**Product**
An air-driven two-jaw gripper with flexible fingers, complete with its mount for a small six-axis robot arm.

**Who needs it, and why**
- A firm that rents out robot cells. Its customers pack bottles, tubes, cartons and small moulded parts, and change goods often.
- Units come back worn and knocked. A technician must refit them quickly.

**What it must do**
- Carry 0.4 kg at up to 1 g of acceleration, with a safety factor of two on grip.
- Hold round parts of 60 to 100 mm diameter without resetting, and down to 45 mm after resetting by hand.
- Hold flat-sided parts 10 to 70 mm thick.
- Bring the part to the tool axis within about 1 mm.
- Move each jaw at about 200 mm/s.

**Limits**
- Fingertips at most 210 mm from the arm's flange.
- At most 250 mm wide with the jaws open.
- At most 1.0 kg without the part.
- Indoors, dry, 5 to 40 °C.

**What it fits**
- Flange ISO 9409-1-31.5-4-M5: 40 mm h8 outside, four M5 on a 31.5 mm circle, one 5 mm dowel.
- Filtered, dry air at up to 6 bar, switched by the arm's own valve, through two 4 mm tubes.
- No wiring as delivered. Customers may add drop-in cylinder switches to report open and shut. These need a T-slot 5.2 mm wide at the mouth, 6.5 mm inside and 4.4 mm deep.

**Service**
- Worn gripping surfaces are changed with ordinary hand tools, with the gripper still on the arm.

**Business**
- 200 a year.
- Mid-priced: cost matters, but a unit out of service costs the renter more.
- We are a small automation-tool maker with machining, printing and assembly in house. Suppliers cover moulding, castings, sheet metal, gears, rubber, springs and surface treatment.

The designer's answer:

**1. How hard it must grip**

Lifting 0.4 kg at 1 g loads the grip with 0.4 × (9.81 + 9.81) = 7.8 N. With a factor of two and a friction of 0.4, the contact forces must add up to 7.8 × 2 / 0.4 = 39 N. I design for 40 N over both fingers. The structure is sized for a stalled jaw with 60 N at the fingertip, where the lever is longest.

**2. One-piece fingers that wrap**

A finger of hinged links with pins and return springs would wrap, but it gives a rental unit joints to wear and clog. I make each finger in one piece.

- A 3 mm strip faces the part. A 9 mm link stands behind it, about 25 times as stiff in bending even with its three cores.
- A part between the strips bows them. This draws the strip's end of each tip back toward the root, and the tip curls inward on a 2 mm flexure.
- A thin nail on each tip pinches flat parts. The link's end stands 0.5 mm from the heel and stops the tip from folding back.
- The material is polyether TPU, 54 Shore D, with a modulus of 150 MPa. A grade of 25 MPa would give a sixth of the force at the same bow.

**3. Cylinders that are the jaws**

Two fixed cylinders end to end, each 53 mm long and starting 7 mm from the centre, would end 60 mm out. Jaws beyond them, with a 50 mm guide and 40 mm of travel, would reach 150 mm out when open: 300 mm across, against 250 mm allowed. Instead each jaw is a cylinder that slides 40 mm over a fixed piston, and its body shuts to 10 mm from the axis.

- The bore is 16 mm, the rod 7.7 mm and the air tube 3 mm. Closing force is (201 − 47 − 7) mm² × 0.6 MPa = 88 N a jaw, or about 71 N after seal friction.
- The fingertip is 133 mm above the bore, so the guide takes its share. With greased friction of 0.1 and the full 50 mm of tongue engaged, 71 / (1 + 2 × 0.1 × 133 / 50) = 46 N reaches the nail.
- A 70 mm part is the worst case, because only 32.5 mm of tongue is engaged. That leaves 39 N a finger, or 78 N in all.
- With the same rod, a 12 mm bore would give about 31 N in all there, and fail.

Closing air reaches the rod side through the transfer tube. Opening air runs through the hollow rod.

**4. Keeping the part centred**

Independent jaws would push the part toward whichever seal drags more. Two racks and a 20-tooth, module 0.5 pinion tie them together. If one jaw jams on opening, one bronze tooth carries 121 N: 121 / (5.5 × 0.5 × 0.32) = 138 MPa. Each rack swivels on its screw, so the housing alone sets the mesh.

**5. Resetting for small parts**

As set, the strips stand 122 mm apart when open and 42 mm when shut, which is too wide to wrap a 45 mm part. Each finger therefore sits in a socket on a dovetail rail, with bolt holes every 7.5 mm. A friction clamp would allow any position, but a knock could shift it. With an M3 bolt through rail and socket, the setting doesn't depend on friction.

As set, 60 N at the nail levers the far socket's bolt with 60 × 106 / 24, about 265 N. That puts 265 / (3 × 16) = 5.5 MPa on the rail's hole.

**6. Plastic holders with metal joints**

Holder bases, sockets and wrist adapter are PETG. Aluminium would be stiffer but over twice as dense, and my mass estimate leaves only 0.1 kg to the limit. PETG creeps under a tight screw, so every M4 and M5 screw clamps on a collared steel sleeve. The collar nips the plastic by only 0.05 mm.

A tipping finger would bend the holder's ear. A third screw, into the top of the jaw's lug, takes that moment: 60 × 109.5 / 7.5 = 880 N, against a preload of about 2,500 N at 2 N m. The collar passes this load to the plastic at 880 / 33 = 27 MPa, which is to be tested for creep.

The strip's pull bends the socket's inner wall across its printed layers. At 7 mm thick I estimate 10.5 MPa there against a strength of 17 MPa, still to be tested.

**7. Fitting the length**

From the flange face, the housing starts at 14 mm, the jaws run at 38 mm, the holders sit at 73.5 mm and the tips end at 187 mm. The housing is 155 mm long so that an open jaw keeps 27.5 mm of its tongue in the slot.

**8. Air, speed and switches**

A 0.8 mm orifice in the opening port's fitting passes about 75 cm³/s of exhaust at cylinder pressure. Shared by two 201 mm² chambers, that gives about 190 mm/s shutting. The rod side is smaller, so the same orifice in the closing port would let the jaws open at about 250 mm/s. That port's fitting has a 0.7 mm orifice, for 250 × (0.7 / 0.8)² = 191 mm/s. Metal stops take the end of travel.

Both tubes rise from the middle and arch back over the wrist, each with a tape flag. Magnets under the jaws pass the switch slots: one at open, the other at shut.

**How each piece is made**
- Fingers: moulded, 400 a year. A two-plate mould opens across the width, so the outside has 0.5° of draft and the window 1°. A side core forms the sleeve holes and the link's cores.
- Adapter, holder bases, sockets: printed, with no tool to pay for. The adapter's and bases' seats are then milled, and the sockets' bolt holes drilled in a jig.
- Housing, jaws, centre block, rod caps: milled 7075-T6. All but the block are hard anodised. Press fits and threads in housing and jaws are plugged first.
- End caps, rods, tubes, sleeves: turned. Rods are ground and tubes polished where seals run.
- Racks: milled 42CrMo4, then toothed. Pinion: turned and hobbed phosphor bronze.
- Cover: laser-cut and bent stainless sheet.
- Bought: O-rings, PTFE rings, screws, nuts, washers, dowels, inserts, magnets, plug balls, fittings, circlips, tape flags, shut-off valve.

**Order of assembly**
1. Screw the adapter to the flange on its sleeves.
2. Press axle and dowels into the housing. Lay each rack against its end of the pocket and drop in the pinion, which times the pair.
3. Bond the tubes into the centre block, then screw the block down.
4. Build and grease each cylinder, slide it into the T-slot and screw its rod into the block through the open end.
5. Fit end caps and circlips. With the jaws open, join the racks from behind.
6. Fit the air fittings, the 0.7 mm one in the port nearer the arm, and the cover, then screw the gripper to the adapter.
7. Screw on the holder bases. Screw each finger into its socket, slide the socket on and bolt it.

To change a finger, lock off the air, open the non-return valve's hand vent, draw one bolt, slide the socket off outward and undo two screws.

**Check against the brief**
- 0.4 kg at 1 g: the jaws give enough force at the worst place, 78 N against 39 N. What the fingers pass on is to be tested.
- Round, 60 to 100 mm: estimated above 40 N, to be tested. Parts over 80 mm don't pass between the open nails and must be entered from their end. Whether the customers' cells allow that is still to be asked of the renter.
- Round, 45 mm: one hole further in, estimated above 40 N, to be tested. At 35 mm I expect only half the payload.
- Flat, 10 to 70 mm: the nails open to 80 mm. Force on the thinnest parts is to be tested.
- Centring within 1 mm: with the racks pressed back against their walls, backlash and screw play let the jaws differ by about 0.5 mm, which shifts the centre by half that. The fingers' share is to be tested.
- About 200 mm/s: calculated at about 190 mm/s each way, to be tested.
- Length: met, 187 mm against 210 mm. Width: met, 224 mm over the holders against 250 mm.
- Mass: estimated at 0.9 kg without the non-return valve, which uses up some of the 0.1 kg left. To be weighed with it.
- 5 to 40 °C: to be tested, as TPU stiffens in the cold.
- Flange: met, with a 40 mm H7 bore, four M5 screws on a 31.5 mm circle and a 5 mm dowel. Air: met, with two 4 mm tubes in fittings rated for 10 bar. No wiring: met, the tool has none. Switch slots: met, 5.2 mm wide at the mouth, 6.5 mm inside and 4.4 mm deep. Whether the magnets trip the switches through the housing is to be tested. Finger change with hand tools on the arm: met, with a 2.5 mm hex key and a 5.5 mm spanner.
- Cost: not costed.

**Weak spots I accept**
- A stalled pinch may carry the part about 8 mm forward as the fingers bend.
- At the inner setting the nails meet before the jaws stop.

**Weak spots I don't accept**
- Finger strain may reach 12%, and fatigue life is unknown. The renter has to say how many grips a finger must last, and a cycling test must show it before release. If fingers crack sooner, the strip or flexure must be reshaped to strain less.
- If the air fails, the grip is lost. This need is missed: a pilot-operated non-return valve in the closing tube, close to the gripper, must trap the air when the supply fails. Its make, place, fixing and mass, and the branch from the opening tube to its pilot, have to be worked out. How long the seals then hold the part is to be tested.
- The arm's valve must be detented, so that a cell stop keeps the pressure on. The renter has to confirm that it is.
- The holders shut to within 6 mm of each other, so the tool must work behind the cell's guard. Fingers are changed and reset inside that guard, so a lockable shut-off valve that vents comes in the box, to be fitted in the air supply ahead of the arm's valve. The non-return valve must have a hand vent, or it would keep the jaws under pressure.

The model that follows doesn't yet have the non-return valve. The gripper can't be released without it. The shut-off valve is left out of the model, as it doesn't ride on the arm.

design.py (build123d, millimetres) builds the pieces and their assembly, and ends with product, the parts list, where each made piece names the folder of its shop programs. Its other words: bodies: what moves as one, the first standing still; joins: how the copies of a body hold; joints: a tree, each at 0 in the pose drawn; flexible: thin and springy; stops: copies that meet at the end of a range; couples: gears, screws, belts and cables; cables: drawn only; order: each copy with the way it comes from, and how far; show: about six seconds of the product at work; stands: false if it is held, hung or bolted down; mounted: what a wall, door or bench holds; hosted: borne by the machine named in part_of; part_of: the larger machine; in_place: wound, tied or threaded where it sits; limbs: a latch, tab or flap that bends as part of its piece; carries: the load of its use; yearly: how many are made in a year; spec: the ratings, loads, sizes and flows of such a product; drives: what moves each axis; tools: tool points with their payload. Part 1 of 2:

FILE: design.py
"""Two one-piece adaptive fingers on a long-stroke pneumatic parallel gripper, with holders and wrist adapter.

The gripper's pieces are drawn in the tool's frame: X along the jaws' travel, Y across, Z out of the arm's flange.
"""
import math

from build123d import *


STROKE = 40  # of each jaw
AIR_BAR, SEAL_EFFICIENCY, JAW_SPEED = 6, 0.8, 200
PAYLOAD_KG, CONTACT_FORCE = 0.4, 40  # N, summed over both fingers: holds twice the payload at 1 g of acceleration and a friction of 0.4
STALL_FORCE = 60  # the most that a stalled jaw puts on its finger; its greased guide leaves about 53 N at the strip and 46 N at the nail
LEAD = 0.3  # lead-in chamfers
SEAL_LEAD = 30  # degrees, of the cones that O-rings are pushed through
PLAY = 0.05  # on each running face

# Fasteners by thread size: tap drill, pitch, clearance hole, counterbore
TAP_DRILL = {2.5: 2.05, 3: 2.5, 4: 3.3, 5: 4.2}
PITCH = {2.5: 0.45, 3: 0.5, 4: 0.7, 5: 0.8}
CLEAR = {2.5: 2.9, 3: 3.4, 4: 4.5, 5: 5.5}
COUNTERBORE = {2.5: 4.8, 3: 6.2, 4: 9.5, 5: 12.5}  # M4 and M5 for a sleeve's collar
WASHER = (3.2, 7, 0.5)  # ISO 7089 M3: bore, outside, thickness

# Steel sleeves carry the preload of the M4 screws (2 N m) and the M5 screws (5 N m) past the printed pieces.
# Each sits in a reamed hole, and its collar nips a floor that is machined on both sides, by about 1%
SEAT_D, SEAT_DEPTH, NIP = 6, 2.5, 0.05
MOUNT_THREAD, MOUNT_DRILL = 11, 13  # depths of the blind M4 holes
SLEEVE_D, SLEEVE_BORE, SLEEVE_EDGE = 5.95, 4.3, 0.3
COLLAR_D, COLLAR_T = 9, 1
SLEEVE_HOLE, SLEEVE_GRIP = 5.97, 4  # hole and floor of a printed piece
FLANGE_SLEEVE_D, FLANGE_SLEEVE_BORE, FLANGE_COLLAR_D = 7.97, 5.5, 12
FLANGE_SLEEVE_HOLE, FLANGE_GRIP = 8, 7.6
SLEEVE_L, FLANGE_SLEEVE_L = SLEEVE_GRIP + SEAT_DEPTH - NIP, FLANGE_GRIP - NIP

# Wrist adapter
ADAPTER_D, ADAPTER_L, ADAPTER_FLOOR = 74, 40, 17
TOOL_HEIGHT = ADAPTER_D / 2  # of the tool axis over the floor
CRADLE_PLAY = 0.3
PILOT_D, PILOT_DEPTH, FLANGE_PCD = 40, 3, 31.5  # arm flange ISO 9409-1-31.5-4-M5, bored H7 for its h8 spigot
FLANGE_SCREW_Z = PILOT_DEPTH + FLANGE_GRIP
FLANGE_DOWEL_D, FLANGE_DOWEL_L, FLANGE_DOWEL_HOLE, FLANGE_DOWEL_IN = 5, 12, 4.97, 7
FLANGE_DOWEL_DEPTH = 8  # a blind hole, so that the pin is captive against the flange

# Housing. Its axle hole, dowel holes and threads are plugged for anodising, and keep their cut sizes
HOUSING_L, HOUSING_W, HOUSING_H = 155, 28, 24
NECK_W, LIP_T, TEE_W, TEE_DEPTH = 16, 2.5, 22, 5.5  # T-slot
POCKET_DEPTH, POCKET_R = 11, 3.5  # its walls and floor guide the racks
GREASE_D, GREASE_X, GREASE_Y = 2, 42, 9.8  # wells through the lips, which grease both their faces; refilled under the cover
MOUNT_X, MOUNT_Z = 22, 6.5  # M4 in the underside
NOTCH_X, NOTCH_W, NOTCH_L, NOTCH_DEPTH = 51, 3, 9, 4
DIMPLE_D, DIMPLE_Z, DIMPLE_DEPTH = 6, 5.5, 1  # a round seat in each notch
END_SLOT_D, END_SLOT_W, END_SLOT_DEPTH, END_SLOT_Z = 20, 5, 2.5, 12
SWITCH_MOUTH, SWITCH_W, SWITCH_LIP, SWITCH_DEPTH = 5.2, 6.5, 1.5, 4.4  # standard T-slots in the underside, for drop-in cylinder switches
SWITCH_X, SWITCH_RUN, SWITCH_Z, SWITCH_ENTRY_D = 55, 35, 13.5, 7  # both lie beyond the adapter's cheek
AXLE_D, AXLE_L, AXLE_HOLE = 4, 18, 3.98
BLOCK_SCREW_X, BLOCK_SCREW_Y, BLOCK_SCREW_Z = 4.6, 10.6, 9  # screws on one diagonal of the centre block, dowels on the other
DOWEL_D, DOWEL_L, DOWEL_IN, DOWEL_REAM, DOWEL_DRILL = 2.5, 12, 8.5, 4, 2.35
DOWEL_TIGHT, DOWEL_FREE, DOWEL_ROOM = 2.48, 2.51, 0.8  # in the housing, in the block, and beyond the reamer
SCREW_ACCESS_D = 6
EDGE = 0.4
DECK = ADAPTER_FLOOR + HOUSING_H  # the face that the jaws run on

# Jaw: a cylinder that slides on a fixed piston. X runs from its inner end, Z from the deck.
# Its ball seat and threads are plugged for anodising, and keep their cut sizes.
# Bore, rod, seals, T-slot, racks and pinion are greased for dry air with lithium grease NLGI 2 with PTFE
JAW_L, JAW_W, JAW_H = 53, 25.6, 23.5
HEAD_X, HEAD_BLEND = 36.5, 6.5
LUG_L, LUG_W, LUG_TOP, LUG_FILLET = 13.5, 24, 35.5, 1.5
LUG_PITCH, LUG_SCREW_Z = 15, 30.5
LUG_CHAMFER = 1.5  # on the outer edge, for the fillet in the holder base
LUG_TOP_SCREW = 9  # from the outer face: a third M4, in the lug's top, ties the holder down against the grip's moment
TONGUE_L, TONGUE_W, TONGUE_DEPTH, TONGUE_LEAD = 50, 21.4, 5.3, 0.6
BORE_D, BORE_Z = 16, 12
END_D, END_DEPTH, END_LEAD = 18, 3, 0.4  # the mouth is wider than the O-rings that pass it, so they clear the circlip's groove
CLIP_T, CLIP_GROOVE_D, CLIP_GROOVE_W = 1, 19, 1.1  # DIN 472 18 x 1
GLAND_W, CAP_GLAND_D = 1.3, 17.6  # for O-rings of 1 mm cord
TUBE_GLAND_D, TUBE_GLAND_W, TUBE_GLAND_LEAD = 5, 1.5, 0.2
BACKUP_BORE, BACKUP_T = 3.1, 0.6  # a ring behind the tube seal, as the gland's back wall
GALLERY_D, GALLERY_L, GALLERY_Z = 4, 45, -0.4  # closing air
DUCT_D, DUCT_X = 1.2, 2.9  # from the gallery to the rod side, short of the piston seal's way
PLUG_D, PLUG_HOLE, PLUG_DEPTH, PLUG_DRILL, PLUG_DRILL_DEPTH = 2.5, 2.47, 2.5, 2.35, 3.1  # balls that shut the cross drillings
CAP_SCREW_Y, CAP_SCREW_Z = 9, 8
SMALL_THREAD, SMALL_DRILL = 6.3, 7.3  # depths of the M2.5 holes
RACK_SCREW_X, RACK_SCREW_Y = 7, 4.2
MAGNET_D, MAGNET_T, MAGNET_HOLE, MAGNET_DEPTH = 4, 2, 4.2, 2.2
MAGNET_SEATS = [(44, -6), (20, 6)]  # over the switch slots and clear of the racks: the far jaw's tells gripped or shut, the near jaw's open
CAM_HOLE_D, CAM_HOLE_DEPTH, CAM_HOLES = 2, 2.5, [(10, 2.5), (23, 12.5)]  # two small blind holes in the flank

# Centre block, which carries both pistons and both air ports
BLOCK_T, BLOCK_W, BLOCK_H, BLOCK_CHAMFER = 14, 26.2, 24, 1
BLOCK_FOOT_W = 15.7
PORT_ZS, PORT_THREAD, PORT_DRILL = (5.5, 15.5), 4.8, 6.2  # M5 air ports: close, open
PORT_DUCT_D, OPEN_DUCT_Z = 2, 14.5
TOP_THREAD, TOP_DRILL = 6, 6.8

# Piston rod, caps and transfer tube. The T-slot alone guides a jaw: piston, rod and tube touch it only by their seals
ROD_D, ROD_THREAD, ROD_PITCH, ROD_THREAD_L = 7.7, 5, 0.5, 6.5
RELIEF_D, RELIEF_W, RELIEF_GLAND_D, RELIEF_LEAD = 4.2, 1.5, 5.8, 0.25  # the thread's relief holds an O-ring
ROD_LEAD, ROD_LEAD_L = 0.2, 0.6  # lets the rod through its seal
ROD_BORE, ROD_BORE_L, ROD_NOZZLE, ROD_KEY, ROD_KEY_DEPTH = 3, 33, 2.2, 3.05, 4
PISTON_D, PISTON_L, PISTON_GROOVE_D, PISTON_GROOVE_W, PISTON_LAND = 15.7, 4, 13.5, 1.85, 1.3
CAP_T, CAP_TAB_W, CAP_TAB_L, CAP_TAB_R, CAP_CORNER, CAP_CLEAR = 3, 8, 3.8, 1.6, 1, 0.2
SPIGOT_D, SPIGOT_L, BUFFER_D, BUFFER_L = 15.9, 2.3, 12.5, 3  # the spigot centres the rod cap in the bore, past the gland and short of the duct
CAP_BORE, CAP_GROOVE_D, SEAL_W, CAP_TUBE_HOLE = 8, 10.2, 2, 3.3
CSK_D = 5.7
END_CAP_D, END_CAP_T, END_SPIGOT_L, END_CAP_GROOVE_D, END_CAP_LAND, END_CAP_EDGE = 17.9, 0.8, 2.7, 14.4, 0.6, 0.2
TUBE_D, TUBE_BORE, TUBE_L, TUBE_EDGE, TUBE_LEAD_L = 3, 2, 52.5, 0.25, 0.8
TUBE_HOLE, TUBE_REAM, TUBE_DRILL, TUBE_IN = 3.02, 5, 2.9, 5.5  # each tube stops on the flat floor of its own seat
ROD_L = CAP_T + BUFFER_L + STROKE
JAW_X = BLOCK_T / 2 + CAP_T + STROKE  # the open jaw's inner end

# Racks and pinion. Each rack swivels on one shoulder screw, so the housing's wall and axle alone set the mesh
MODULE, TEETH, PRESSURE_ANGLE, BACKLASH = 0.5, 20, 20, 0.06
PINION_W, PINION_BORE = 5.5, 4.03
RACK_TIP, RACK_T, RACK_GAPS = -7, 5.5, range(-3, 29)
FOOT_L, FOOT_Y, FOOT_R, FOOT_END_R = 12, 0.5, 3.5, 4
RACK_HOLE, RACK_COUNTERBORE, RACK_SINK = 3.52, 5.7, 2.7
SHOULDER_D, SHOULDER_L, SHOULDER_THREAD_L, SHOULDER_HEAD_D, SHOULDER_HEAD_T = 3.5, 3, 3.75, 5.5, 1.5  # DIN 923 M2.5 x 3
TIMING_GAP = 0.2  # the pocket's ends time the racks at assembly, and stand this far off them in use
PITCH_R = MODULE * TEETH / 2
RACK_BACK = NECK_W / 2 - 2 * PLAY
FOOT_X = JAW_X + RACK_SCREW_X
POCKET_L = 2 * (FOOT_X + TIMING_GAP) + FOOT_L

# Cover. It laps over the open jaws' rod caps, and is centred over the shut jaws before its screw is tightened
COVER_L, COVER_T, COVER_R, COVER_INSIDE, COVER_LEG = 96, 0.8, 1, 26.5, 23.5
COVER_NOTCH_W = 10.5

# Air fittings: round, and tightened by a hex key through the tube's socket
FITTING_D, FITTING_L, FITTING_THREAD_L, HOSE_D = 8, 14, 3.5, 4
FITTING_KEY, FITTING_KEY_L = 2.5, 4
ORIFICE_DS = (0.7, 0.8)  # in the closing and the opening port: each throttles the other way's exhaust, to 190 mm/s, which the jaws' metal stops bear

# Holder base. X runs from the lug's outer face, Z from the lug's top
HOLDER_W, BASE_L, BASE_UNDER, BASE_TOP = 38, 60, 7.5, 3.5
EAR_T, EAR_UNDER = 9, 11.5
LUG_PLAY, NOTCH_FILLET = 0.3, 1.5  # the notch seats on the lug's top and outer face
TOP_SLEEVE_HOLE = 6.2  # the top sleeve only clamps, the ear's two locate
RAIL_W, RAIL_H, RAIL_INSET = 16, 9.5, 4  # the width at the holes
DOVETAIL, RAIL_LEAD = 14, 1
RAIL_HOLE_X, RAIL_HOLE_PITCH, RAIL_HOLES, RAIL_HOLE_Z = -49.5, 7.5, 5, 5
PRINT_EDGE = 0.5

# Finger. X runs along the tool axis from the root, Y outward from the strip's gripping face.
# As set, the pair wraps cylinders of 56 to 110 mm with the contact force or more, and pinches flat parts from 8 mm between the nails.
# With each socket one hole further in it wraps from 40 mm with that force, and 35 mm with 20 N; the nails then meet before the jaws stop
FINGER_GRADE = "polyether TPU, 54 Shore D, modulus 150 MPa"
ROOT_OUT, ROOT_UP = 61, 97  # the root's place in the open gripper
FINGER_W = 20
DRAFT, WINDOW_DRAFT = 0.5, 1
STRIP_T, STRIP_L, TAIL_L = 3, 70, 6
LEAN = 15  # of the back link, and of the root bar that is square to it
BAR_BACK, BAR_T = -3, 3.6  # the root bar lies deep in the socket, behind the wall
BAR_FRONT = BAR_BACK + BAR_T
LINK_IN, LINK_T, LINK_L, LINK_KEY = 34.5, 9, 48.5, 5
CORE_D, CORE_TIP_D, CORE_L, CORE_PITCH = 4.4, 3.6, 40, 6  # the link is cored from its root
FLEX_T, FLEX_L, FLEX_LEAN, FLEX_START = 2, 11, 37, 38.5  # the short flexure
TIP_LEAN, STOP_GAP, STOP_T = 45, 0.5, 4  # the heel meets the link's end in a pinch
PAD_LEAN, PAD_L, PAD_FILLET = 25, 18, 15
NAIL_X, NAIL_LAND, KNUCKLE = 89, 1.5, (93, -6.5)
FINGER_FILLET, WEB_FILLET = 0.5, 1
ROOT_FILLET = 3  # a haunch from the strip to the wall's edge
FOLD, CURL, BOW = 4, 30, 36  # the most that the tip may turn back and in, and the strip's root out
ROOT_SCREWS, CRUSH_D, CRUSH_BORE, CRUSH_L = (12, 27), 5, 3.2, 3.5

# Finger socket, in the finger's frame
SOCKET_IN, SOCKET_OUT, CHANNEL_PLAY, SOCKET_EDGE = 3.2, 46.5, 0.2, 1
WALL_START, WALL_END, WALL_EDGE = 7.5, 33.5, 1.5
WALL_T = 7  # the strip's pull bends the wall across its printed layers, at the inner insert
WALL_FRONT = BAR_FRONT + WALL_T
SLOT_FROM, SLOT_TO = 11, 41.5
# The clamp screw is a bolt in double shear through the rail and a hole in the floor of each slot; its lock nut is only snug
SLOT_DEPTH, SLOT_HOLES, CLAMP_D, CLAMP_L, CLAMP_HOLE = 4, 4, 3, 45, 3.1
CLAMP_HOLES = (4, 3)  # the rail's holes that the far and the near socket are bolted through
ROOT_GRIP, INSERT_D, INSERT_L = 3.4, 4, 5.7  # each insert is set flush with the wall's back, where the crush sleeve bears on it
SOCKET_BACK = DECK + LUG_TOP + BASE_TOP - ROOT_UP

# Air tubes: they rise from the fittings and arch back over the wrist; a tape flag tells each from the other
HOSE_RISE, HOSE_SWAY, HOSE_BEND, HOSE_END = 146, 10, 25, -25  # they end over the wrist, where the arm's own run begins
FLAG_L, FLAG_W, FLAG_T = 24, 16, 0.3
FLAG_HEIGHTS, FLAG_TURNS = (66, 41), (0, 234)

CENTRED_UP = (Align.CENTER, Align.CENTER, Align.MIN)
CENTRED_DOWN = (Align.CENTER, Align.CENTER, Align.MAX)
FROM_X_UP = (Align.MIN, Align.CENTER, Align.MIN)

FLANGE_SCREWS = [(x * FLANGE_PCD / math.sqrt(8), y * FLANGE_PCD / math.sqrt(8)) for x in (-1, 1) for y in (-1, 1)]
CAP_SCREWS = [(y * CAP_SCREW_Y, z * CAP_SCREW_Z) for y in (-1, 1) for z in (-1, 1)]
BLOCK_SCREWS = [(k * BLOCK_SCREW_X, k * BLOCK_SCREW_Y) for k in (-1, 1)]
BLOCK_DOWELS = [(-x, y) for x, y in BLOCK_SCREWS]
GREASE_WELLS = [(x * GREASE_X, y * GREASE_Y) for x in (-1, 1) for y in (-1, 1)]
LUG_SCREWS = [y * LUG_PITCH / 2 for y in (-1, 1)]
MOUNT_SCREWS = [-MOUNT_X, MOUNT_X]
RAIL_XS = [RAIL_HOLE_X + k * RAIL_HOLE_PITCH for k in range(RAIL_HOLES)]
SOCKET_HOLES = [JAW_X + JAW_L + RAIL_XS[min(CLAMP_HOLES)] - ROOT_OUT + k * RAIL_HOLE_PITCH for k in range(SLOT_HOLES)]
PLUG_SEAT = [(PLUG_HOLE, PLUG_DEPTH), (PLUG_DRILL, PLUG_DRILL_DEPTH)]
SLEEVED_M4 = [(SEAT_D, SEAT_DEPTH), (4, MOUNT_THREAD), (TAP_DRILL[4], MOUNT_DRILL)]


def facing(origin, normal):
    """A place whose z axis points along the normal."""
    return Plane(origin, z_dir=normal).location


def heading(angle):
    return Vector(math.cos(math.radians(angle)), math.sin(math.radians(angle)))


def leaning(along, across):
    """A point of the finger's plane, measured along the back link and along the root bar."""
    return heading(-LEAN) * along + heading(90 - LEAN) * across


def crossing(a, angle_a, b, angle_b):
    """Where two lines of the plane meet."""
    u, v = heading(angle_a), heading(angle_b)
    return a + u * ((b - a).cross(v).Z / u.cross(v).Z)


def rail_half(height):
    """Half the dovetail's width, so high over the holder base."""
    return RAIL_W / 2 + (height - RAIL_HOLE_Z) * math.tan(math.radians(DOVETAIL))


def turned(*profile):
    """A solid of revolution about z from (radius, z) corners."""
    with BuildPart() as solid:
        with BuildSketch(Plane.XZ):
            with BuildLine():
                Polyline(*profile, close=True)
            make_face()
        revolve(axis=Axis.Z)
    return solid.part


def stepped_hole(*steps, lead=LEAD, angle=45):
    """The room of a hole that runs down from z = 0 in steps of (diameter, depth), with its lead-in."""
    radius, top = steps[0][0] / 2, -lead / math.tan(math.radians(angle))
    profile = [(0, 0), (radius + lead, 0)] if lead else [(0, 0)]
    for diameter, depth in steps:
        profile += [(diameter / 2, top), (diameter / 2, -depth)]
        top = -depth
    return turned(*profile, (0, top))


def drilled_hole(d, depth, point):
    return turned((0, 0), (d / 2, 0), (d / 2, -depth), (0, -depth - d / 2 / math.tan(math.radians(point / 2))))


def tapped_hole(size, thread, drill):
    return stepped_hole((size, thread), (TAP_DRILL[size], drill), lead=0)


def bush(outside, bore, length, edge, edge_length):
    rim = outside / 2
    with BuildPart() as piece:
        add(turned((0, 0), (rim - edge, 0), (rim, edge_length), (rim, length - edge_length), (rim - edge, length), (0, length)))
        Hole(bore / 2)
    return piece.part


def collared_sleeve(outside, bore, length, collar):
    with BuildPart() as sleeve:
        Cylinder(outside / 2, length, align=CENTRED_DOWN)
        chamfer(sleeve.edges().sort_by(Axis.Z)[0], SLEEVE_EDGE)
        Cylinder(collar / 2, COLLAR_T, align=CENTRED_UP)
        chamfer(sleeve.edges().sort_by(Axis.Z)[-1], SLEEVE_EDGE)
        Hole(bore / 2)
    return sleeve.part


# ---------------------------------------------------------------- made pieces

def make_wrist_adapter():
    with BuildPart() as adapter:
        Cylinder(ADAPTER_D / 2, ADAPTER_L, align=CENTRED_UP)
        chamfer(adapter.edges().filter_by(GeomType.CIRCLE), PRINT_EDGE)
        # Cradle for the housing, which is drawn against the lower cheek
        low, high = -HOUSING_W / 2, HOUSING_W / 2 + CRADLE_PLAY
        mouth = ADAPTER_L - PRINT_EDGE
        with BuildSketch(Plane.YZ):
            Polygon((low, ADAPTER_FLOOR), (high, ADAPTER_FLOOR), (high, mouth), (high + PRINT_EDGE, ADAPTER_L),
                    (low - PRINT_EDGE, ADAPTER_L), (low, mouth), align=None)
        extrude(amount=ADAPTER_D, both=True, mode=Mode.SUBTRACT)
        with Locations(facing((0, 0, 0), (0, 0, -1))):
            add(stepped_hole((PILOT_D, PILOT_DEPTH), lead=PRINT_EDGE), mode=Mode.SUBTRACT)
        with Locations(facing((FLANGE_PCD / 2, 0, PILOT_DEPTH), (0, 0, -1))):
            add(stepped_hole((FLANGE_DOWEL_HOLE, FLANGE_DOWEL_DEPTH)), mode=Mode.SUBTRACT)
        with Locations(*[(x, y, ADAPTER_L) for x, y in FLANGE_SCREWS]):
            CounterBoreHole(FLANGE_SLEEVE_HOLE / 2, COUNTERBORE[5] / 2, ADAPTER_L - FLANGE_SCREW_Z)
        cheek = ADAPTER_D / 2 + low
        with Locations(*[facing((x, -ADAPTER_D / 2, ADAPTER_FLOOR + MOUNT_Z), (0, -1, 0)) for x in MOUNT_SCREWS]):
            CounterBoreHole(SLEEVE_HOLE / 2, COUNTERBORE[4] / 2, cheek - SLEEVE_GRIP, cheek)
    return adapter.part


def make_housing():
    with BuildPart() as housing:
        Box(HOUSING_L, HOUSING_W, HOUSING_H, align=CENTRED_UP)
        chamfer(housing.edges().filter_by(Axis.Z), EDGE)
        with Locations((0, 0, HOUSING_H - TEE_DEPTH)):
            Box(HOUSING_L, NECK_W, TEE_DEPTH, align=CENTRED_UP, mode=Mode.SUBTRACT)
            Box(HOUSING_L, TEE_W, TEE_DEPTH - LIP_T, align=CENTRED_UP, mode=Mode.SUBTRACT)
        with BuildSketch(Plane.XY.offset(HOUSING_H - POCKET_DEPTH)):
            RectangleRounded(POCKET_L, NECK_W, POCKET_R)
        extrude(amount=POCKET_DEPTH - TEE_DEPTH, mode=Mode.SUBTRACT)
        Hole(AXLE_HOLE / 2)
        with Locations(*[facing((x, y, 0), (0, 0, -1)) for x, y in BLOCK_SCREWS]):
            CounterBoreHole(CLEAR[2.5] / 2, COUNTERBORE[2.5] / 2, BLOCK_SCREW_Z)
        with Locations(*[(x, y, HOUSING_H) for x, y in BLOCK_DOWELS]):
            add(stepped_hole((DOWEL_TIGHT, DOWEL_IN), (DOWEL_DRILL, DOWEL_IN + DOWEL_ROOM)), mode=Mode.SUBTRACT)
        with Locations(*[(x, y, HOUSING_H) for x, y in GREASE_WELLS]):
            Cylinder(GREASE_D / 2, LIP_T, align=CENTRED_DOWN, mode=Mode.SUBTRACT)
        # The racks' shoulder screws go into the open jaws through the back
        with PolarLocations(0, 2):
            with Locations((FOOT_X, RACK_SCREW_Y)):
                Hole(SCREW_ACCESS_D / 2)
        with Locations(*[facing((x, -HOUSING_W / 2, MOUNT_Z), (0, -1, 0)) for x in MOUNT_SCREWS]):
            add(stepped_hole(*SLEEVED_M4), mode=Mode.SUBTRACT)
        with BuildSketch(Plane.XZ.offset(HOUSING_W / 2)):
            with Locations((-SWITCH_X, SWITCH_Z), (SWITCH_X, SWITCH_Z)):
                SlotCenterToCenter(SWITCH_RUN, SWITCH_MOUTH)
        extrude(amount=-SWITCH_LIP, mode=Mode.SUBTRACT)
        with BuildSketch(Plane.XZ.offset(HOUSING_W / 2 - SWITCH_LIP)):
            with Locations((-SWITCH_X, SWITCH_Z), (SWITCH_X, SWITCH_Z)):
                SlotCenterToCenter(SWITCH_RUN, SWITCH_W)
        extrude(amount=SWITCH_LIP - SWITCH_DEPTH, mode=Mode.SUBTRACT)
        with Locations(*[facing((x * (SWITCH_X - SWITCH_RUN / 2), -HOUSING_W / 2, SWITCH_Z), (0, -1, 0)) for x in (-1, 1)]):
            Cylinder(SWITCH_ENTRY_D / 2, SWITCH_DEPTH, align=CENTRED_DOWN, mode=Mode.SUBTRACT)
        with BuildSketch():
            with Locations((-NOTCH_X, HOUSING_W / 2), (NOTCH_X, HOUSING_W / 2)):
                SlotOverall(2 * NOTCH_DEPTH, NOTCH_W, rotation=90)
        extrude(amount=NOTCH_L, mode=Mode.SUBTRACT)
        with Locations(*[facing((x * NOTCH_X, HOUSING_W / 2, DIMPLE_Z), (0, 1, 0)) for x in (-1, 1)]):
            add(drilled_hole(DIMPLE_D, DIMPLE_DEPTH, point=118), mode=Mode.SUBTRACT)
        with Locations((0, 0, END_SLOT_Z)):
            with PolarLocations(HOUSING_L / 2 + END_SLOT_D / 2 - END_SLOT_DEPTH, 2):
                Cylinder(END_SLOT_D / 2, END_SLOT_W, mode=Mode.SUBTRACT)
    return housing.part


HEAD_RUN = math.sqrt(HEAD_BLEND ** 2 - (HEAD_BLEND - (HOUSING_W - JAW_W) / 2) ** 2)


def make_jaw():
    with BuildPart() as jaw:
        with BuildSketch(Plane.XY.offset(PLAY)):
            with BuildLine():
                flank = Polyline((0, 0), (0, JAW_W / 2), (HEAD_X, JAW_W / 2))
                blend = TangentArc(flank @ 1, (HEAD_X + HEAD_RUN, HOUSING_W / 2), tangent=(1, 0))
                Polyline(blend @ 1, (JAW_L, HOUSING_W / 2), (JAW_L, 0))
                mirror(about=Plane.XZ)
            make_face()
        extrude(amount=JAW_H - PLAY)
        # Lug for the holder
        with BuildSketch(Plane.YZ.offset(JAW_L)) as lug:
            with Locations((0, JAW_H)):
                Rectangle(LUG_W, LUG_TOP - JAW_H, align=(Align.CENTER, Align.MIN))
                Rectangle(HOUSING_W, LUG_FILLET, align=(Align.CENTER, Align.MAX))
            fillet([v for v in lug.vertices().group_by(Axis.Y)[1] if abs(v.X) < HOUSING_W / 2], LUG_FILLET)
            Rectangle(LUG_W + 2 * LUG_FILLET, 2 * LUG_TOP, mode=Mode.INTERSECT)
            Rectangle(HOUSING_W, 2 * JAW_H, mode=Mode.SUBTRACT)
        extrude(amount=-LUG_L)
        chamfer(jaw.edges().filter_by(Axis.Y).group_by(Axis.Z)[-1].sort_by(Axis.X)[-1], LUG_CHAMFER)
        # T-shaped tongue
        with BuildSketch(Plane.XY.offset(-TONGUE_DEPTH)) as tee:
            Rectangle(TONGUE_L, TONGUE_W, align=(Align.MIN, Align.CENTER))
            chamfer(tee.vertices(), TONGUE_LEAD)
        extrude(amount=TONGUE_DEPTH - LIP_T - PLAY)
        with Locations((0, 0, -LIP_T - PLAY)):
            Box(TONGUE_L, NECK_W - 2 * PLAY, LIP_T + 2 * PLAY, align=FROM_X_UP)
        # Cylinder, from both ends
        with Locations(facing((0, 0, BORE_Z), (-1, 0, 0))):
            add(stepped_hole((CAP_GLAND_D, GLAND_W), (BORE_D, JAW_L), lead=0), mode=Mode.SUBTRACT)
        with Locations(facing((GLAND_W, 0, BORE_Z), (-1, 0, 0))):
            add(stepped_hole((BORE_D, GLAND_W)), mode=Mode.SUBTRACT)
        with Locations(facing((JAW_L, 0, BORE_Z), (1, 0, 0))):
            add(stepped_hole((END_D, END_DEPTH)), mode=Mode.SUBTRACT)
        with Locations(facing((JAW_L - END_DEPTH, 0, BORE_Z), (1, 0, 0))):
            add(stepped_hole((BORE_D, END_SPIGOT_L), lead=END_LEAD, angle=SEAL_LEAD), mode=Mode.SUBTRACT)
        with Locations(facing((JAW_L - END_DEPTH + END_CAP_T, 0, BORE_Z), (1, 0, 0))):
            Cylinder(CLIP_GROOVE_D / 2, CLIP_GROOVE_W, align=CENTRED_UP, mode=Mode.SUBTRACT)
        with Locations(*[facing((0, y, BORE_Z + z), (-1, 0, 0)) for y, z in CAP_SCREWS]):
            add(tapped_hole(2.5, SMALL_THREAD, SMALL_DRILL), mode=Mode.SUBTRACT)
        # Way of the closing air
        with Locations(facing((0, 0, GALLERY_Z), (-1, 0, 0))):
            add(stepped_hole((TUBE_GLAND_D, TUBE_GLAND_W + BACKUP_T), (GALLERY_D, GALLERY_L), lead=TUBE_GLAND_LEAD, angle=SEAL_LEAD), mode=Mode.SUBTRACT)
        with Locations(facing((DUCT_X, 0, -TONGUE_DEPTH), (0, 0, -1))):
            add(stepped_hole(*PLUG_SEAT, (DUCT_D, TONGUE_DEPTH + BORE_Z), lead=0), mode=Mode.SUBTRACT)
        # Rack and magnet
        with Locations(facing((RACK_SCREW_X, RACK_SCREW_Y, -TONGUE_DEPTH), (0, 0, -1))):
            add(tapped_hole(2.5, SMALL_THREAD, SMALL_DRILL), mode=Mode.SUBTRACT)
        with Locations(*[facing((x, y, -TONGUE_DEPTH), (0, 0, -1)) for x, y in MAGNET_SEATS]):
            add(stepped_hole((MAGNET_HOLE, MAGNET_DEPTH), lead=0), mode=Mode.SUBTRACT)
        with Locations(*[facing((JAW_L, y, LUG_SCREW_Z), (1, 0, 0)) for y in LUG_SCREWS]):
            add(stepped_hole((SEAT_D, SEAT_DEPTH), (4, LUG_L)), mode=Mode.SUBTRACT)
        with Locations((JAW_L - LUG_TOP_SCREW, 0, LUG_TOP)):
            add(stepped_hole(*SLEEVED_M4), mode=Mode.SUBTRACT)
        with Locations(*[facing((x, -JAW_W / 2, z), (0, -1, 0)) for x, z in CAM_HOLES]):
            Hole(CAM_HOLE_D / 2, CAM_HOLE_DEPTH)
    return jaw.part


def make_centre_block():
    with BuildPart() as block:
        with BuildSketch(Plane.YZ) as section:
            Rectangle(BLOCK_W, BLOCK_H, align=(Align.CENTER, Align.MIN))
            Rectangle(BLOCK_FOOT_W, TONGUE_DEPTH, align=(Align.CENTER, Align.MAX))
            chamfer(section.vertices().group_by(Axis.Y)[-1], BLOCK_CHAMFER)
        extrude(amount=BLOCK_T / 2, both=True)
        with Locations(*[facing((x * BLOCK_T / 2, 0, BORE_Z), (x, 0, 0)) for x in (-1, 1)]):
            add(stepped_hole((RELIEF_GLAND_D, RELIEF_W), (ROD_THREAD, BLOCK_T / 2), lead=RELIEF_LEAD, angle=SEAL_LEAD), mode=Mode.SUBTRACT)
        with Locations(*[facing((x * BLOCK_T / 2, 0, GALLERY_Z), (x, 0, 0)) for x in (-1, 1)]):
            add(stepped_hole((TUBE_HOLE, TUBE_REAM), (TUBE_DRILL, TUBE_IN), (TUBE_BORE, BLOCK_T / 2)), mode=Mode.SUBTRACT)
        with Locations(*[facing((0, BLOCK_W / 2, z), (0, 1, 0)) for z in PORT_ZS]):
            add(tapped_hole(5, PORT_THREAD, PORT_DRILL), mode=Mode.SUBTRACT)
        with Locations(*[facing((0, BLOCK_W / 2, z), (0, 1, 0)) for z in (PORT_ZS[0], OPEN_DUCT_Z)]):
            add(drilled_hole(PORT_DUCT_D, BLOCK_W / 2, point=140), mode=Mode.SUBTRACT)
        with Locations(facing((0, 0, -TONGUE_DEPTH), (0, 0, -1))):
            add(stepped_hole(*PLUG_SEAT, (DUCT_D, TONGUE_DEPTH + PORT_ZS[0]), lead=0), mode=Mode.SUBTRACT)
        with Locations(*[facing((x, y, 0), (0, 0, -1)) for x, y in BLOCK_SCREWS]):
            add(tapped_hole(2.5, SMALL_THREAD, SMALL_DRILL), mode=Mode.SUBTRACT)
        with Locations(*[facing((x, y, 0), (0, 0, -1)) for x, y in BLOCK_DOWELS]):
            add(stepped_hole((DOWEL_FREE, DOWEL_REAM), (DOWEL_DRILL, DOWEL_REAM + DOWEL_ROOM)), mode=Mode.SUBTRACT)
        with Locations((0, 0, BLOCK_H)):
            add(tapped_hole(3, TOP_THREAD, TOP_DRILL), mode=Mode.SUBTRACT)
    return block.part


def make_piston_rod():
    top = ROD_L + PISTON_L
    with BuildPart() as rod:
        Cylinder(ROD_THREAD / 2, ROD_THREAD_L, align=CENTRED_DOWN)
        chamfer(rod.edges().sort_by(Axis.Z)[0], EDGE)
        add(turned((0, 0), (ROD_D / 2 - ROD_LEAD, 0), (ROD_D / 2, ROD_LEAD_L), (ROD_D / 2, ROD_L), (0, ROD_L)))
        with Locations((0, 0, ROD_L)):
            Cylinder(PISTON_D / 2, PISTON_L, align=CENTRED_UP)
        chamfer(rod.edges().filter_by(GeomType.CIRCLE).group_by(SortBy.RADIUS)[-1], LEAD)
        with BuildSketch(Plane.XZ):
            with Locations((RELIEF_D / 2, 0)):
                Rectangle(ROD_THREAD, RELIEF_W, align=(Align.MIN, Align.MAX))
            with Locations((PISTON_GROOVE_D / 2, ROD_L + PISTON_LAND)):
                Rectangle(PISTON_GROOVE_W, PISTON_GROOVE_W, align=(Align.MIN, Align.MIN))
        revolve(axis=Axis.Z, mode=Mode.SUBTRACT)
        # The opening air runs through the rod; a hex key tightens it from the piston's side
        with Locations((0, 0, top)):
            add(stepped_hole((ROD_BORE, ROD_BORE_L), (ROD_NOZZLE, top + ROD_THREAD_L), lead=0), mode=Mode.SUBTRACT)
        with BuildSketch(Plane.XY.offset(top)):
            RegularPolygon(ROD_KEY / 2, 6, major_radius=False)
        extrude(amount=-ROD_KEY_DEPTH, mode=Mode.SUBTRACT)
    return rod.part


CAP_LOW, CAP_HIGH = CAP_CLEAR - BORE_Z, JAW_H - BORE_Z
CAP_OUTLINE = [(JAW_W / 2, CAP_HIGH), (-JAW_W / 2, CAP_HIGH), (-JAW_W / 2, CAP_LOW), (-CAP_TAB_W / 2, CAP_LOW),
               (-CAP_TAB_W / 2, CAP_LOW - CAP_TAB_L), (CAP_TAB_W / 2, CAP_LOW - CAP_TAB_L),
               (CAP_TAB_W / 2, CAP_LOW), (JAW_W / 2, CAP_LOW)]


def make_rod_cap():
    with BuildPart() as cap:
        with BuildSketch() as plate:
            Polygon(*CAP_OUTLINE, align=None)
            fillet(plate.vertices().filter_by_position(Axis.X, -CAP_TAB_W, CAP_TAB_W), CAP_TAB_R)
            fillet([v for v in plate.vertices() if abs(v.X) > CAP_SCREW_Y], CAP_CORNER)
        extrude(amount=-CAP_T)
        Cylinder(SPIGOT_D / 2, SPIGOT_L, align=CENTRED_UP)
        chamfer(cap.edges().sort_by(Axis.Z)[-1], LEAD)
        Cylinder(BUFFER_D / 2, BUFFER_L, align=CENTRED_UP)
        with Locations((0, 0, BUFFER_L)):
            add(stepped_hole((CAP_BORE, BUFFER_L + CAP_T)), mode=Mode.SUBTRACT)
        Cylinder(CAP_GROOVE_D / 2, SEAL_W, mode=Mode.SUBTRACT)
        with Locations(facing((0, GALLERY_Z - BORE_Z, -CAP_T), (0, 0, -1))):
            add(stepped_hole((CAP_TUBE_HOLE, CAP_T)), mode=Mode.SUBTRACT)
        with Locations(*[facing((x, y, -CAP_T), (0, 0, -1)) for x, y in CAP_SCREWS]):
            CounterSinkHole(CLEAR[2.5] / 2, CSK_D / 2, counter_sink_angle=90)
    return cap.part


def make_end_cap():
    with BuildPart() as cap:
        Cylinder(END_CAP_D / 2, END_CAP_T, align=CENTRED_UP)
        Cylinder(SPIGOT_D / 2, END_SPIGOT_L, align=CENTRED_DOWN)
        chamfer([cap.edges().sort_by(Axis.Z)[k] for k in (0, -1)], END_CAP_EDGE)
        with BuildSketch(Plane.XZ):
            with Locations((END_CAP_GROOVE_D / 2, END_CAP_LAND - END_SPIGOT_L)):
                Rectangle(GLAND_W, GLAND_W, align=(Align.MIN, Align.MIN))
        revolve(axis=Axis.Z, mode=Mode.SUBTRACT)
    return cap.part


def make_transfer_tube():
    return bush(TUBE_D, TUBE_BORE, TUBE_L, TUBE_EDGE, TUBE_LEAD_L)


def make_centring_sleeve():
    return collared_sleeve(SLEEVE_D, SLEEVE_BORE, SLEEVE_L, COLLAR_D)


def make_flange_sleeve():
    return collared_sleeve(FLANGE_SLEEVE_D, FLANGE_SLEEVE_BORE, FLANGE_SLEEVE_L, FLANGE_COLLAR_D)


def make_crush_sleeve():
    return bush(CRUSH_D, CRUSH_BORE, CRUSH_L, SLEEVE_EDGE, SLEEVE_EDGE)


RACK_OUTLINE = [(RACK_TIP, PITCH_R - MODULE), (FOOT_X - FOOT_L / 2, PITCH_R - MODULE), (FOOT_X - FOOT_L / 2, FOOT_Y),
                (FOOT_X + FOOT_L / 2, FOOT_Y), (FOOT_X + FOOT_L / 2, RACK_BACK), (RACK_TIP, RACK_BACK)]
RACK_RADII = {1: FOOT_R, 4: FOOT_END_R}


def make_rack():
    slope = math.tan(math.radians(PRESSURE_ANGLE))
    half = (math.pi * MODULE / 2 + BACKLASH) / 2
    mouth, root = half + MODULE * slope, half - 1.25 * MODULE * slope
    with BuildPart() as rack:
        with BuildSketch() as plan:
            Polygon(*RACK_OUTLINE, align=None)
            for corner, radius in RACK_RADII.items():
                fillet(plan.vertices().sort_by_distance((*RACK_OUTLINE[corner], 0))[0], radius)
        extrude(amount=RACK_T)
        with BuildSketch():
            with Locations(*[(k * math.pi * MODULE, PITCH_R) for k in RACK_GAPS]):
                Polygon((-mouth, -MODULE), (mouth, -MODULE), (root, 1.25 * MODULE), (-root, 1.25 * MODULE), align=None)
        extrude(amount=RACK_T, mode=Mode.SUBTRACT)
        with Locations(facing((FOOT_X, RACK_SCREW_Y, 0), (0, 0, -1))):
            CounterBoreHole(RACK_HOLE / 2, RACK_COUNTERBORE / 2, RACK_SINK)
    return rack.part


def make_pinion():
    alpha = math.radians(PRESSURE_ANGLE)
    base, tip, root = PITCH_R * math.cos(alpha), PITCH_R + MODULE, PITCH_R - 1.25 * MODULE

    def flank(radius, side):
        roll = math.acos(min(base / radius, 1))
        half = (math.pi * MODULE / 2 - BACKLASH) / (2 * PITCH_R) + math.tan(alpha) - alpha - math.tan(roll) + roll
        return radius * math.cos(half), side * radius * math.sin(half)

    radii = [base + (tip - base) * k / 4 for k in range(5)]
    with BuildSketch() as tooth:
        with BuildLine():
            for side in (-1, 1):
                Spline(*[flank(radius, side) for radius in radii])
                Polyline((0, 0), flank(base, side))
            ThreePointArc(flank(tip, -1), (tip, 0), flank(tip, 1))
        make_face()
    with BuildPart() as pinion:
        with BuildSketch():
            Circle(root)
            with PolarLocations(0, TEETH):
                add(tooth.sketch)
        extrude(amount=PINION_W)
        with Locations((0, 0, PINION_W), facing((0, 0, 0), (0, 0, -1))):
            add(stepped_hole((PINION_BORE, PINION_W / 2)), mode=Mode.SUBTRACT)
    return pinion.part


def make_cover():
    with BuildPart() as cover:
        with BuildSketch(Plane.YZ) as section:
            with Locations((0, -COVER_LEG)):
                Rectangle(COVER_INSIDE + 2 * COVER_T, COVER_LEG + COVER_T, align=(Align.CENTER, Align.MIN))
                Rectangle(COVER_INSIDE, COVER_LEG, align=(Align.CENTER, Align.MIN), mode=Mode.SUBTRACT)
            fillet(section.vertices().group_by(Axis.Y)[-1], COVER_R + COVER_T)
            fillet(section.vertices().filter_by_position(Axis.Y, -0.01, 0.01), COVER_R)
        extrude(amount=COVER_L / 2, both=True)
        Hole(CLEAR[3] / 2)
        # Notch round the air fittings
        with BuildSketch(Plane.XZ):
            SlotCenterPoint((0, -COVER_LEG), (0, PORT_ZS[1] - BLOCK_H), COVER_NOTCH_W)
        extrude(amount=-HOUSING_W, mode=Mode.SUBTRACT)
    return cover.part


def rail_section(inset=0):
    """Corners of the dovetail, across and up from the holder base."""
    top = RAIL_H - inset
    half = [(rail_half(0) - inset, 0), (rail_half(top - PRINT_EDGE) - inset, top - PRINT_EDGE), (rail_half(top) - inset - PRINT_EDGE, top)]
    return [(y, BASE_TOP + z) for y, z in half] + [(-y, BASE_TOP + z) for y, z in reversed(half)]


def make_holder_base():
    notch = -LUG_L - LUG_PLAY
    with BuildPart() as base:
        with BuildSketch(Plane.XZ) as side:
            Polygon((-BASE_L, -BASE_UNDER), (notch, -BASE_UNDER), (notch, 0), (0, 0), (0, -EAR_UNDER),
                    (EAR_T, -EAR_UNDER), (EAR_T, BASE_TOP), (-BASE_L, BASE_TOP), align=None)
            chamfer(side.vertices().filter_by_position(Axis.Y, -EAR_UNDER, -BASE_UNDER), PRINT_EDGE)
            fillet(side.vertices().sort_by_distance((0, 0, 0))[0], NOTCH_FILLET)
        extrude(amount=HOLDER_W / 2, both=True)
        # The rail, with a lead-in at its outer end
        for x, inset in ((RAIL_INSET - BASE_L, 0), (EAR_T - RAIL_LEAD, 0), (EAR_T, RAIL_LEAD)):
            with BuildSketch(Plane.YZ.offset(x)):
                Polygon(*rail_section(inset), align=None)
        loft(ruled=True)
        with Locations(*[facing((x, 0, BASE_TOP + RAIL_HOLE_Z), (0, 1, 0)) for x in RAIL_XS]):
            Hole(CLAMP_HOLE / 2)
        with Locations(*[facing((EAR_T, y, LUG_SCREW_Z - LUG_TOP), (1, 0, 0)) for y in LUG_SCREWS]):
            CounterBoreHole(SLEEVE_HOLE / 2, COUNTERBORE[4] / 2, EAR_T - SLEEVE_GRIP, EAR_T)
        with Locations((-LUG_TOP_SCREW, 0, BASE_TOP + RAIL_H)):
            CounterBoreHole(TOP_SLEEVE_HOLE / 2, COUNTERBORE[4] / 2, BASE_TOP + RAIL_H - SLEEVE_GRIP)
    return base.part


def root_screw(along, across):
    """A place on the axis of a root screw; its z axis points back toward the holder."""
    return facing(leaning(along, across), -heading(-LEAN))


def make_finger_socket():
    def on_edge(along, y):
        return crossing(leaning(along, 0), 90 - LEAN, Vector(0, y), 0)

    key = LINK_IN - CHANNEL_PLAY
    with BuildPart() as socket:
        with BuildSketch():
            Polygon((SOCKET_BACK, SOCKET_IN), on_edge(BAR_BACK, SOCKET_IN), leaning(BAR_BACK, key), leaning(-LINK_KEY, key),
                    on_edge(-LINK_KEY, SOCKET_OUT), (SOCKET_BACK, SOCKET_OUT), align=None)
        extrude(amount=HOLDER_W / 2, both=True)
        chamfer(socket.edges().filter_by(Axis.X).group_by(Axis.Y)[-1], SOCKET_EDGE)
        # A floor carries the wall that stands in the finger's window, clear of the bowing strip
        with BuildSketch(Plane.XY.offset(FINGER_W / 2)):
            Polygon(on_edge(BAR_BACK, SOCKET_IN), on_edge(WALL_FRONT, SOCKET_IN), leaning(WALL_FRONT, WALL_END), leaning(BAR_BACK, WALL_END), align=None)
        extrude(amount=(HOLDER_W - FINGER_W) / 2)
        with BuildSketch(Plane.XY.offset(FINGER_W / 2)) as wall:
            Polygon(leaning(BAR_FRONT, WALL_START), leaning(WALL_FRONT, WALL_START), leaning(WALL_FRONT, WALL_END), leaning(BAR_FRONT, WALL_END), align=None)
            chamfer(wall.vertices().sort_by(Axis.Y)[0], WALL_EDGE)
        extrude(amount=-(HOLDER_W + FINGER_W) / 2)
        # Channel over the rail, with a lead-in at its inner end
        roof = RAIL_H + 2 * CHANNEL_PLAY
        for y, flare in ((SOCKET_IN, PRINT_EDGE), (SOCKET_IN + PRINT_EDGE, 0), (SOCKET_OUT, 0)):
            flank = [(0, rail_half(0) + PRINT_EDGE), (PRINT_EDGE, rail_half(PRINT_EDGE)), (roof + flare, rail_half(roof + flare))]
            cheek = [(SOCKET_BACK + height, half + CHANNEL_PLAY + flare) for height, half in flank]
            with BuildSketch(Plane.XZ.offset(-y)):
                Polygon(*[(x, -z) for x, z in cheek], *reversed(cheek), align=None)
        loft(ruled=True, mode=Mode.SUBTRACT)
        # A slot in each cheek, and the bolt's holes through their floors
        for side in (-1, 1):
            with BuildSketch(Plane.XY.offset(side * HOLDER_W / 2)):
                with Locations((SOCKET_BACK + RAIL_HOLE_Z, (SLOT_FROM + SLOT_TO) / 2)):
                    SlotOverall(SLOT_TO - SLOT_FROM, CLEAR[3], rotation=90)
            extrude(amount=-side * SLOT_DEPTH, mode=Mode.SUBTRACT)
        with Locations(*[(SOCKET_BACK + RAIL_HOLE_Z, y) for y in SOCKET_HOLES]):
            Hole(CLAMP_HOLE / 2)
        with Locations(*[root_screw(BAR_BACK - ROOT_GRIP, across) for across in ROOT_SCREWS]):
            Cylinder(COUNTERBORE[3] / 2, -SOCKET_BACK, align=CENTRED_UP, mode=Mode.SUBTRACT)
            Cylinder(CLEAR[3] / 2, ROOT_GRIP, align=CENTRED_DOWN, mode=Mode.SUBTRACT)
        with Locations(*[root_screw(BAR_FRONT, across) for across in ROOT_SCREWS]):
            Cylinder(INSERT_D / 2, WALL_T, align=CENTRED_DOWN, mode=Mode.SUBTRACT)
    return socket.part


LINK_END = leaning(LINK_L, LINK_IN + LINK_T)
FLEX_INNER = leaning(FLEX_START, LINK_IN)
FLEX_ROOT = crossing(FLEX_INNER + heading(90 - FLEX_LEAN) * FLEX_T, -FLEX_LEAN, LINK_END, 90 - TIP_LEAN)
LINK_CORES = [Pos(0, 0, k * CORE_PITCH) * root_screw(-LINK_KEY, LINK_IN + LINK_T / 2) for k in (-1, 0, 1)]
FINGER_PLANE = Plane.XY.rotated((0, 0, TIP_LEAN))  # the finger's own x axis runs along its tip


def make_finger():
    heel = crossing(LINK_END + heading(-TIP_LEAN) * STOP_GAP, 90 - TIP_LEAN, Vector(KNUCKLE), -TIP_LEAN)
    stop = heel - heading(90 - TIP_LEAN) * STOP_T
    flex_end = FLEX_ROOT + heading(-FLEX_LEAN) * FLEX_L
    slit_end = crossing(flex_end, 90 - TIP_LEAN, stop, -TIP_LEAN)
    nail_y = STROKE - ROOT_OUT  # the nails meet as the jaws shut
    with BuildSketch() as outline:
        Polygon((-TAIL_L, 0), (STRIP_L, 0), Vector(STRIP_L, 0) + heading(-PAD_LEAN) * PAD_L,
                (NAIL_X, nail_y), (NAIL_X + NAIL_LAND, nail_y), KNUCKLE, heel, stop, slit_end, flex_end, FLEX_ROOT, LINK_END,
                leaning(-LINK_KEY, LINK_IN + LINK_T), leaning(-LINK_KEY, LINK_IN), leaning(BAR_BACK, LINK_IN),
                crossing(leaning(BAR_BACK, 0), 90 - LEAN, Vector(0, STRIP_T), 0), (-TAIL_L, STRIP_T), align=None)
        fillet(outline.vertices().sort_by_distance((STRIP_L, 0, 0))[0], PAD_FILLET)
        for corner in (slit_end, flex_end, FLEX_ROOT):
            fillet(outline.vertices().sort_by_distance(corner)[0], WEB_FILLET)
        for corner in (KNUCKLE, (NAIL_X, nail_y), (NAIL_X + NAIL_LAND, nail_y), LINK_END, heel, stop):
            fillet(outline.vertices().sort_by_distance(Vector(corner))[0], FINGER_FILLET)
    with BuildSketch() as window:
        Polygon(crossing(leaning(BAR_FRONT, 0), 90 - LEAN, Vector(0, STRIP_T), 0),
                crossing(FLEX_INNER, -FLEX_LEAN, Vector(0, STRIP_T), 0), FLEX_INNER, leaning(BAR_FRONT, LINK_IN), align=None)
        strip_root, *corners = window.vertices().sort_by(Axis.X)
        fillet(corners, WEB_FILLET)
        fillet(window.vertices().sort_by_distance(strip_root)[0], ROOT_FILLET)
    with BuildPart() as finger:
        with BuildSketch(FINGER_PLANE):
            add(outline.sketch)
        extrude(amount=FINGER_W / 2)
        draft(finger.faces().filter_by(Axis.Z, reverse=True), Plane.XY, DRAFT)
        mirror(about=Plane.XY)
        with BuildSketch(FINGER_PLANE):
            add(window.sketch)
        extrude(amount=FINGER_W / 2, both=True, taper=-WINDOW_DRAFT, mode=Mode.SUBTRACT)
        with Locations(*[FINGER_PLANE.location * root_screw(BAR_BACK + BAR_T / 2, across) for across in ROOT_SCREWS]):
            Hole(CRUSH_D / 2, BAR_T)
        with Locations(*[FINGER_PLANE.location * core for core in LINK_CORES]):
            Cone(CORE_TIP_D / 2, CORE_D / 2, CORE_L, align=CENTRED_DOWN, mode=Mode.SUBTRACT)
    return finger.part


# ---------------------------------------------------------------- bought pieces

def make_cap_screw(d, length):
    head, key = {2.5: (4.5, 2), 3: (5.5, 2.5), 4: (7, 3), 5: (8.5, 4)}[d]  # ISO 4762
    with BuildPart() as screw:
        Cylinder(d / 2, length, align=CENTRED_DOWN)
        chamfer(screw.edges().sort_by(Axis.Z)[0], 0.12 * d)
        Cylinder(head / 2, d, align=CENTRED_UP)
        chamfer(screw.edges().sort_by(Axis.Z)[-1], 0.08 * d)
        with BuildSketch(Plane.XY.offset(d)):
            RegularPolygon(key / 2, 6, major_radius=False)
        extrude(amount=-0.55 * d, mode=Mode.SUBTRACT)
    return screw.part

def make_countersunk_screw():
    with BuildPart() as screw:  # ISO 10642 M2.5 x 8
        add(turned((0, 0), (2.8, 0), (1.25, -1.55), (1.25, -7.75), (1, -8), (0, -8)))
        with BuildSketch():
            RegularPolygon(0.75, 6, major_radius=False)
        extrude(amount=-1.1, mode=Mode.SUBTRACT)
    return screw.part


def make_shoulder_screw():
    head, shoulder = SHOULDER_HEAD_D / 2, SHOULDER_D / 2 - 0.01
    with BuildPart() as screw:  # DIN 923 M2.5 x 3, from the shoulder's face
        add(turned((0, -SHOULDER_THREAD_L), (1, -SHOULDER_THREAD_L), (1.25, 0.25 - SHOULDER_THREAD_L), (1.25, 0), (shoulder, 0), (shoulder, SHOULDER_L),
                   (head, SHOULDER_L), (head, SHOULDER_L + SHOULDER_HEAD_T), (0, SHOULDER_L + SHOULDER_HEAD_T)))
        with Locations((0, 0, SHOULDER_L + SHOULDER_HEAD_T)):
            Box(SHOULDER_HEAD_D, 0.6, 0.75, align=CENTRED_DOWN, mode=Mode.SUBTRACT)
    return screw.part


def make_cover_screw():
    with BuildPart() as screw:  # ISO 7380 M3 x 6
        add(turned((0, -6), (1.15, -6), (1.5, -5.65), (1.5, 0), (2.85, 0), (2.85, 0.25), (2.6, 0.65), (2, 1.2), (1.2, 1.65), (0, 1.65)))
        with BuildSketch(Plane.XY.offset(1.65)):
            RegularPolygon(1, 6, major_radius=False)
        extrude(amount=-1, mode=Mode.SUBTRACT)
    return screw.part


def make_lock_nut():
    with BuildPart() as nut:  # ISO 10511 M3
        with BuildSketch():
            RegularPolygon(2.75, 6, major_radius=False)
        extrude(amount=2.4)
        with Locations((0, 0, 2.4)):
            Cone(2.6, 2.2, 1.6, align=CENTRED_UP)
        Hole(1.5)
    return nut.part


def make_ring(bore, outside, height, align=CENTRED_UP):
    with BuildPart() as ring:
        Cylinder(outside / 2, height, align=align)
        Hole(bore / 2)
    return ring.part


def make_pin(d, length, edge):
    with BuildPart() as pin:
        Cylinder(d / 2, length, align=CENTRED_UP)
        chamfer(pin.edges().filter_by(GeomType.CIRCLE), edge)
    return pin.part


def make_o_ring(bore, cord):
    with BuildPart() as ring:
        Torus((bore + cord) / 2, cord / 2)
    return ring.part


def make_plug_ball():
    with BuildPart() as ball:
        Sphere(PLUG_D / 2)
    return ball.part


def make_circlip():
    with BuildPart() as clip:
        with BuildSketch():
            Circle(CLIP_GROOVE_D / 2)
            with Locations((0, 0.4)):
                Circle(7.7, mode=Mode.SUBTRACT)
            with Locations((-2.8, 6.7), (2.8, 6.7)):
                Circle(1.6)
                Circle(0.8, mode=Mode.SUBTRACT)
            Rectangle(3, CLIP_GROOVE_D, align=(Align.CENTER, Align.MIN), mode=Mode.SUBTRACT)
        extrude(amount=CLIP_T)
    return clip.part


def make_air_fitting(orifice):
    body, hose, collar = FITTING_D / 2, HOSE_D / 2, FITTING_L - 2
    with BuildPart() as fitting:
        add(turned((0, -FITTING_THREAD_L), (2.5, -FITTING_THREAD_L), (2.5, 0), (body, 0), (body, collar - 1), (body - 0.5, collar - 0.5),
                   (hose + 0.8, collar - 0.5), (hose + 0.8, collar + 0.8), (body - 0.2, collar + 0.8), (body - 0.2, FITTING_L), (0, FITTING_L)))
        with Locations((0, 0, FITTING_L)):
            add(stepped_hole((HOSE_D, collar), (orifice, FITTING_L + FITTING_THREAD_L), lead=0), mode=Mode.SUBTRACT)
        with BuildSketch(Plane.XY.offset(FITTING_L - collar)):
            RegularPolygon(FITTING_KEY / 2, 6, major_radius=False)
        extrude(amount=-FITTING_KEY_L, mode=Mode.SUBTRACT)
    return fitting.part


def make_tape_flag():
    with BuildPart() as flag:
        with BuildSketch():
            Circle(HOSE_D / 2 + FLAG_T)
            Rectangle(FLAG_L, 2 * FLAG_T, align=(Align.MIN, Align.CENTER))
            Circle(HOSE_D / 2, mode=Mode.SUBTRACT)
        extrude(amount=FLAG_W / 2, both=True)
    return flag.part


# ---------------------------------------------------------------- places

TOOL = Plane((0, 0, TOOL_HEIGHT), x_dir=(0, 1, 0), z_dir=(1, 0, 0)).location
HOUSING = TOOL * Pos(0, 0, ADAPTER_FLOOR)
BLOCK = TOOL * Pos(0, 0, DECK)
SIDES = [BLOCK, BLOCK * Rot(0, 0, 180)]  # far, near: the same pieces, turned about the tool axis
JAWS = [side * Pos(JAW_X, 0, 0) for side in SIDES]
RODS = [side * Pos(BLOCK_T / 2, 0, BORE_Z) * Plane.YZ.location for side in SIDES]
BORES = [jaw * Pos(0, 0, BORE_Z) * Plane.YZ.location for jaw in JAWS]
UNDERSIDES = [jaw * Pos(0, 0, -TONGUE_DEPTH) for jaw in JAWS]
BASES = [jaw * Pos(JAW_L, 0, LUG_TOP) for jaw in JAWS]
CLAMPED = Pos(0, 0, -CHANNEL_PLAY)  # a socket's upper cheek lies on the rail
SOCKETS = [CLAMPED * side * Pos(ROOT_OUT, 0, ROOT_UP - DECK) * Plane.ZX.location for side in SIDES]
FLIP = Rot(180, 0, 0)

FLANGE_SEATS = [TOOL * Pos(x, y, FLANGE_SCREW_Z) for x, y in FLANGE_SCREWS]
SLEEVE_SEATS = [*[HOUSING * facing((x, -HOUSING_W / 2, MOUNT_Z), (0, -1, 0)) for x in MOUNT_SCREWS],
                *[jaw * facing((JAW_L, y, LUG_SCREW_Z), (1, 0, 0)) for jaw in JAWS for y in LUG_SCREWS],
                *[base * Pos(-LUG_TOP_SCREW, 0, 0) for base in BASES]]
CLAMPS = [CLAMPED * Pos((base * Pos(RAIL_XS[k], 0, BASE_TOP + RAIL_HOLE_Z)).position) for base, k in zip(BASES, CLAMP_HOLES)]
PORTS = [BLOCK * facing((0, BLOCK_W / 2, z), (0, 1, 0)) for z in PORT_ZS]
FLAG_SPOTS = [Vector(DECK + PORT_ZS[1] - HOSE_D, -HOSE_D, TOOL_HEIGHT + FLAG_HEIGHTS[0]), Vector(DECK + PORT_ZS[1], 0, TOOL_HEIGHT + FLAG_HEIGHTS[1])]

if __name__ == "__main__":
    jaw, piston_rod, rod_cap, end_cap, rack = make_jaw(), make_piston_rod(), make_rod_cap(), make_end_cap(), make_rack()
    holder_base, finger_socket, finger = make_holder_base(), make_finger_socket(), make_finger()
    transfer_tube, crush_sleeve = make_transfer_tube(), make_crush_sleeve()
    centring_sleeve, flange_sleeve = make_centring_sleeve(), make_flange_sleeve()
    flange_screw, sleeve_screw, block_screw = make_cap_screw(5, 16), make_cap_screw(4, 14), make_cap_screw(2.5, 20)
    rack_screw, root_screw_m3, clamp_screw = make_shoulder_screw(), make_cap_screw(3, 14), make_cap_screw(CLAMP_D, CLAMP_L)
    washer, backup_ring = make_ring(*WASHER), make_ring(BACKUP_BORE, TUBE_GLAND_D, BACKUP_T)
    piston_seal, rod_seal = make_o_ring(13, 1.5), make_o_ring(7.5, 1.5)
    cap_seal, end_seal, tube_seal, neck_seal = make_o_ring(16, 1), make_o_ring(14, 1), make_o_ring(2.8, 1.2), make_o_ring(4, 1)
    cap_screw, lock_nut, circlip, plug_ball = make_countersunk_screw(), make_lock_nut(), make_circlip(), make_plug_ball()
    magnet, block_dowel = make_pin(MAGNET_D, MAGNET_T, 0.15), make_pin(DOWEL_D, DOWEL_L, 0.25)
    insert, tape_flag = make_ring(3, INSERT_D, INSERT_L, CENTRED_DOWN), make_tape_flag()
    closing_fitting, opening_fitting = [make_air_fitting(orifice) for orifice in ORIFICE_DS]
    end_seat, cheek = JAW_L - END_DEPTH, Pos(0, 0, HOLDER_W / 2)

    assembly = Compound(children=[
        TOOL * make_wrist_adapter(),  # Wrist adapter-1
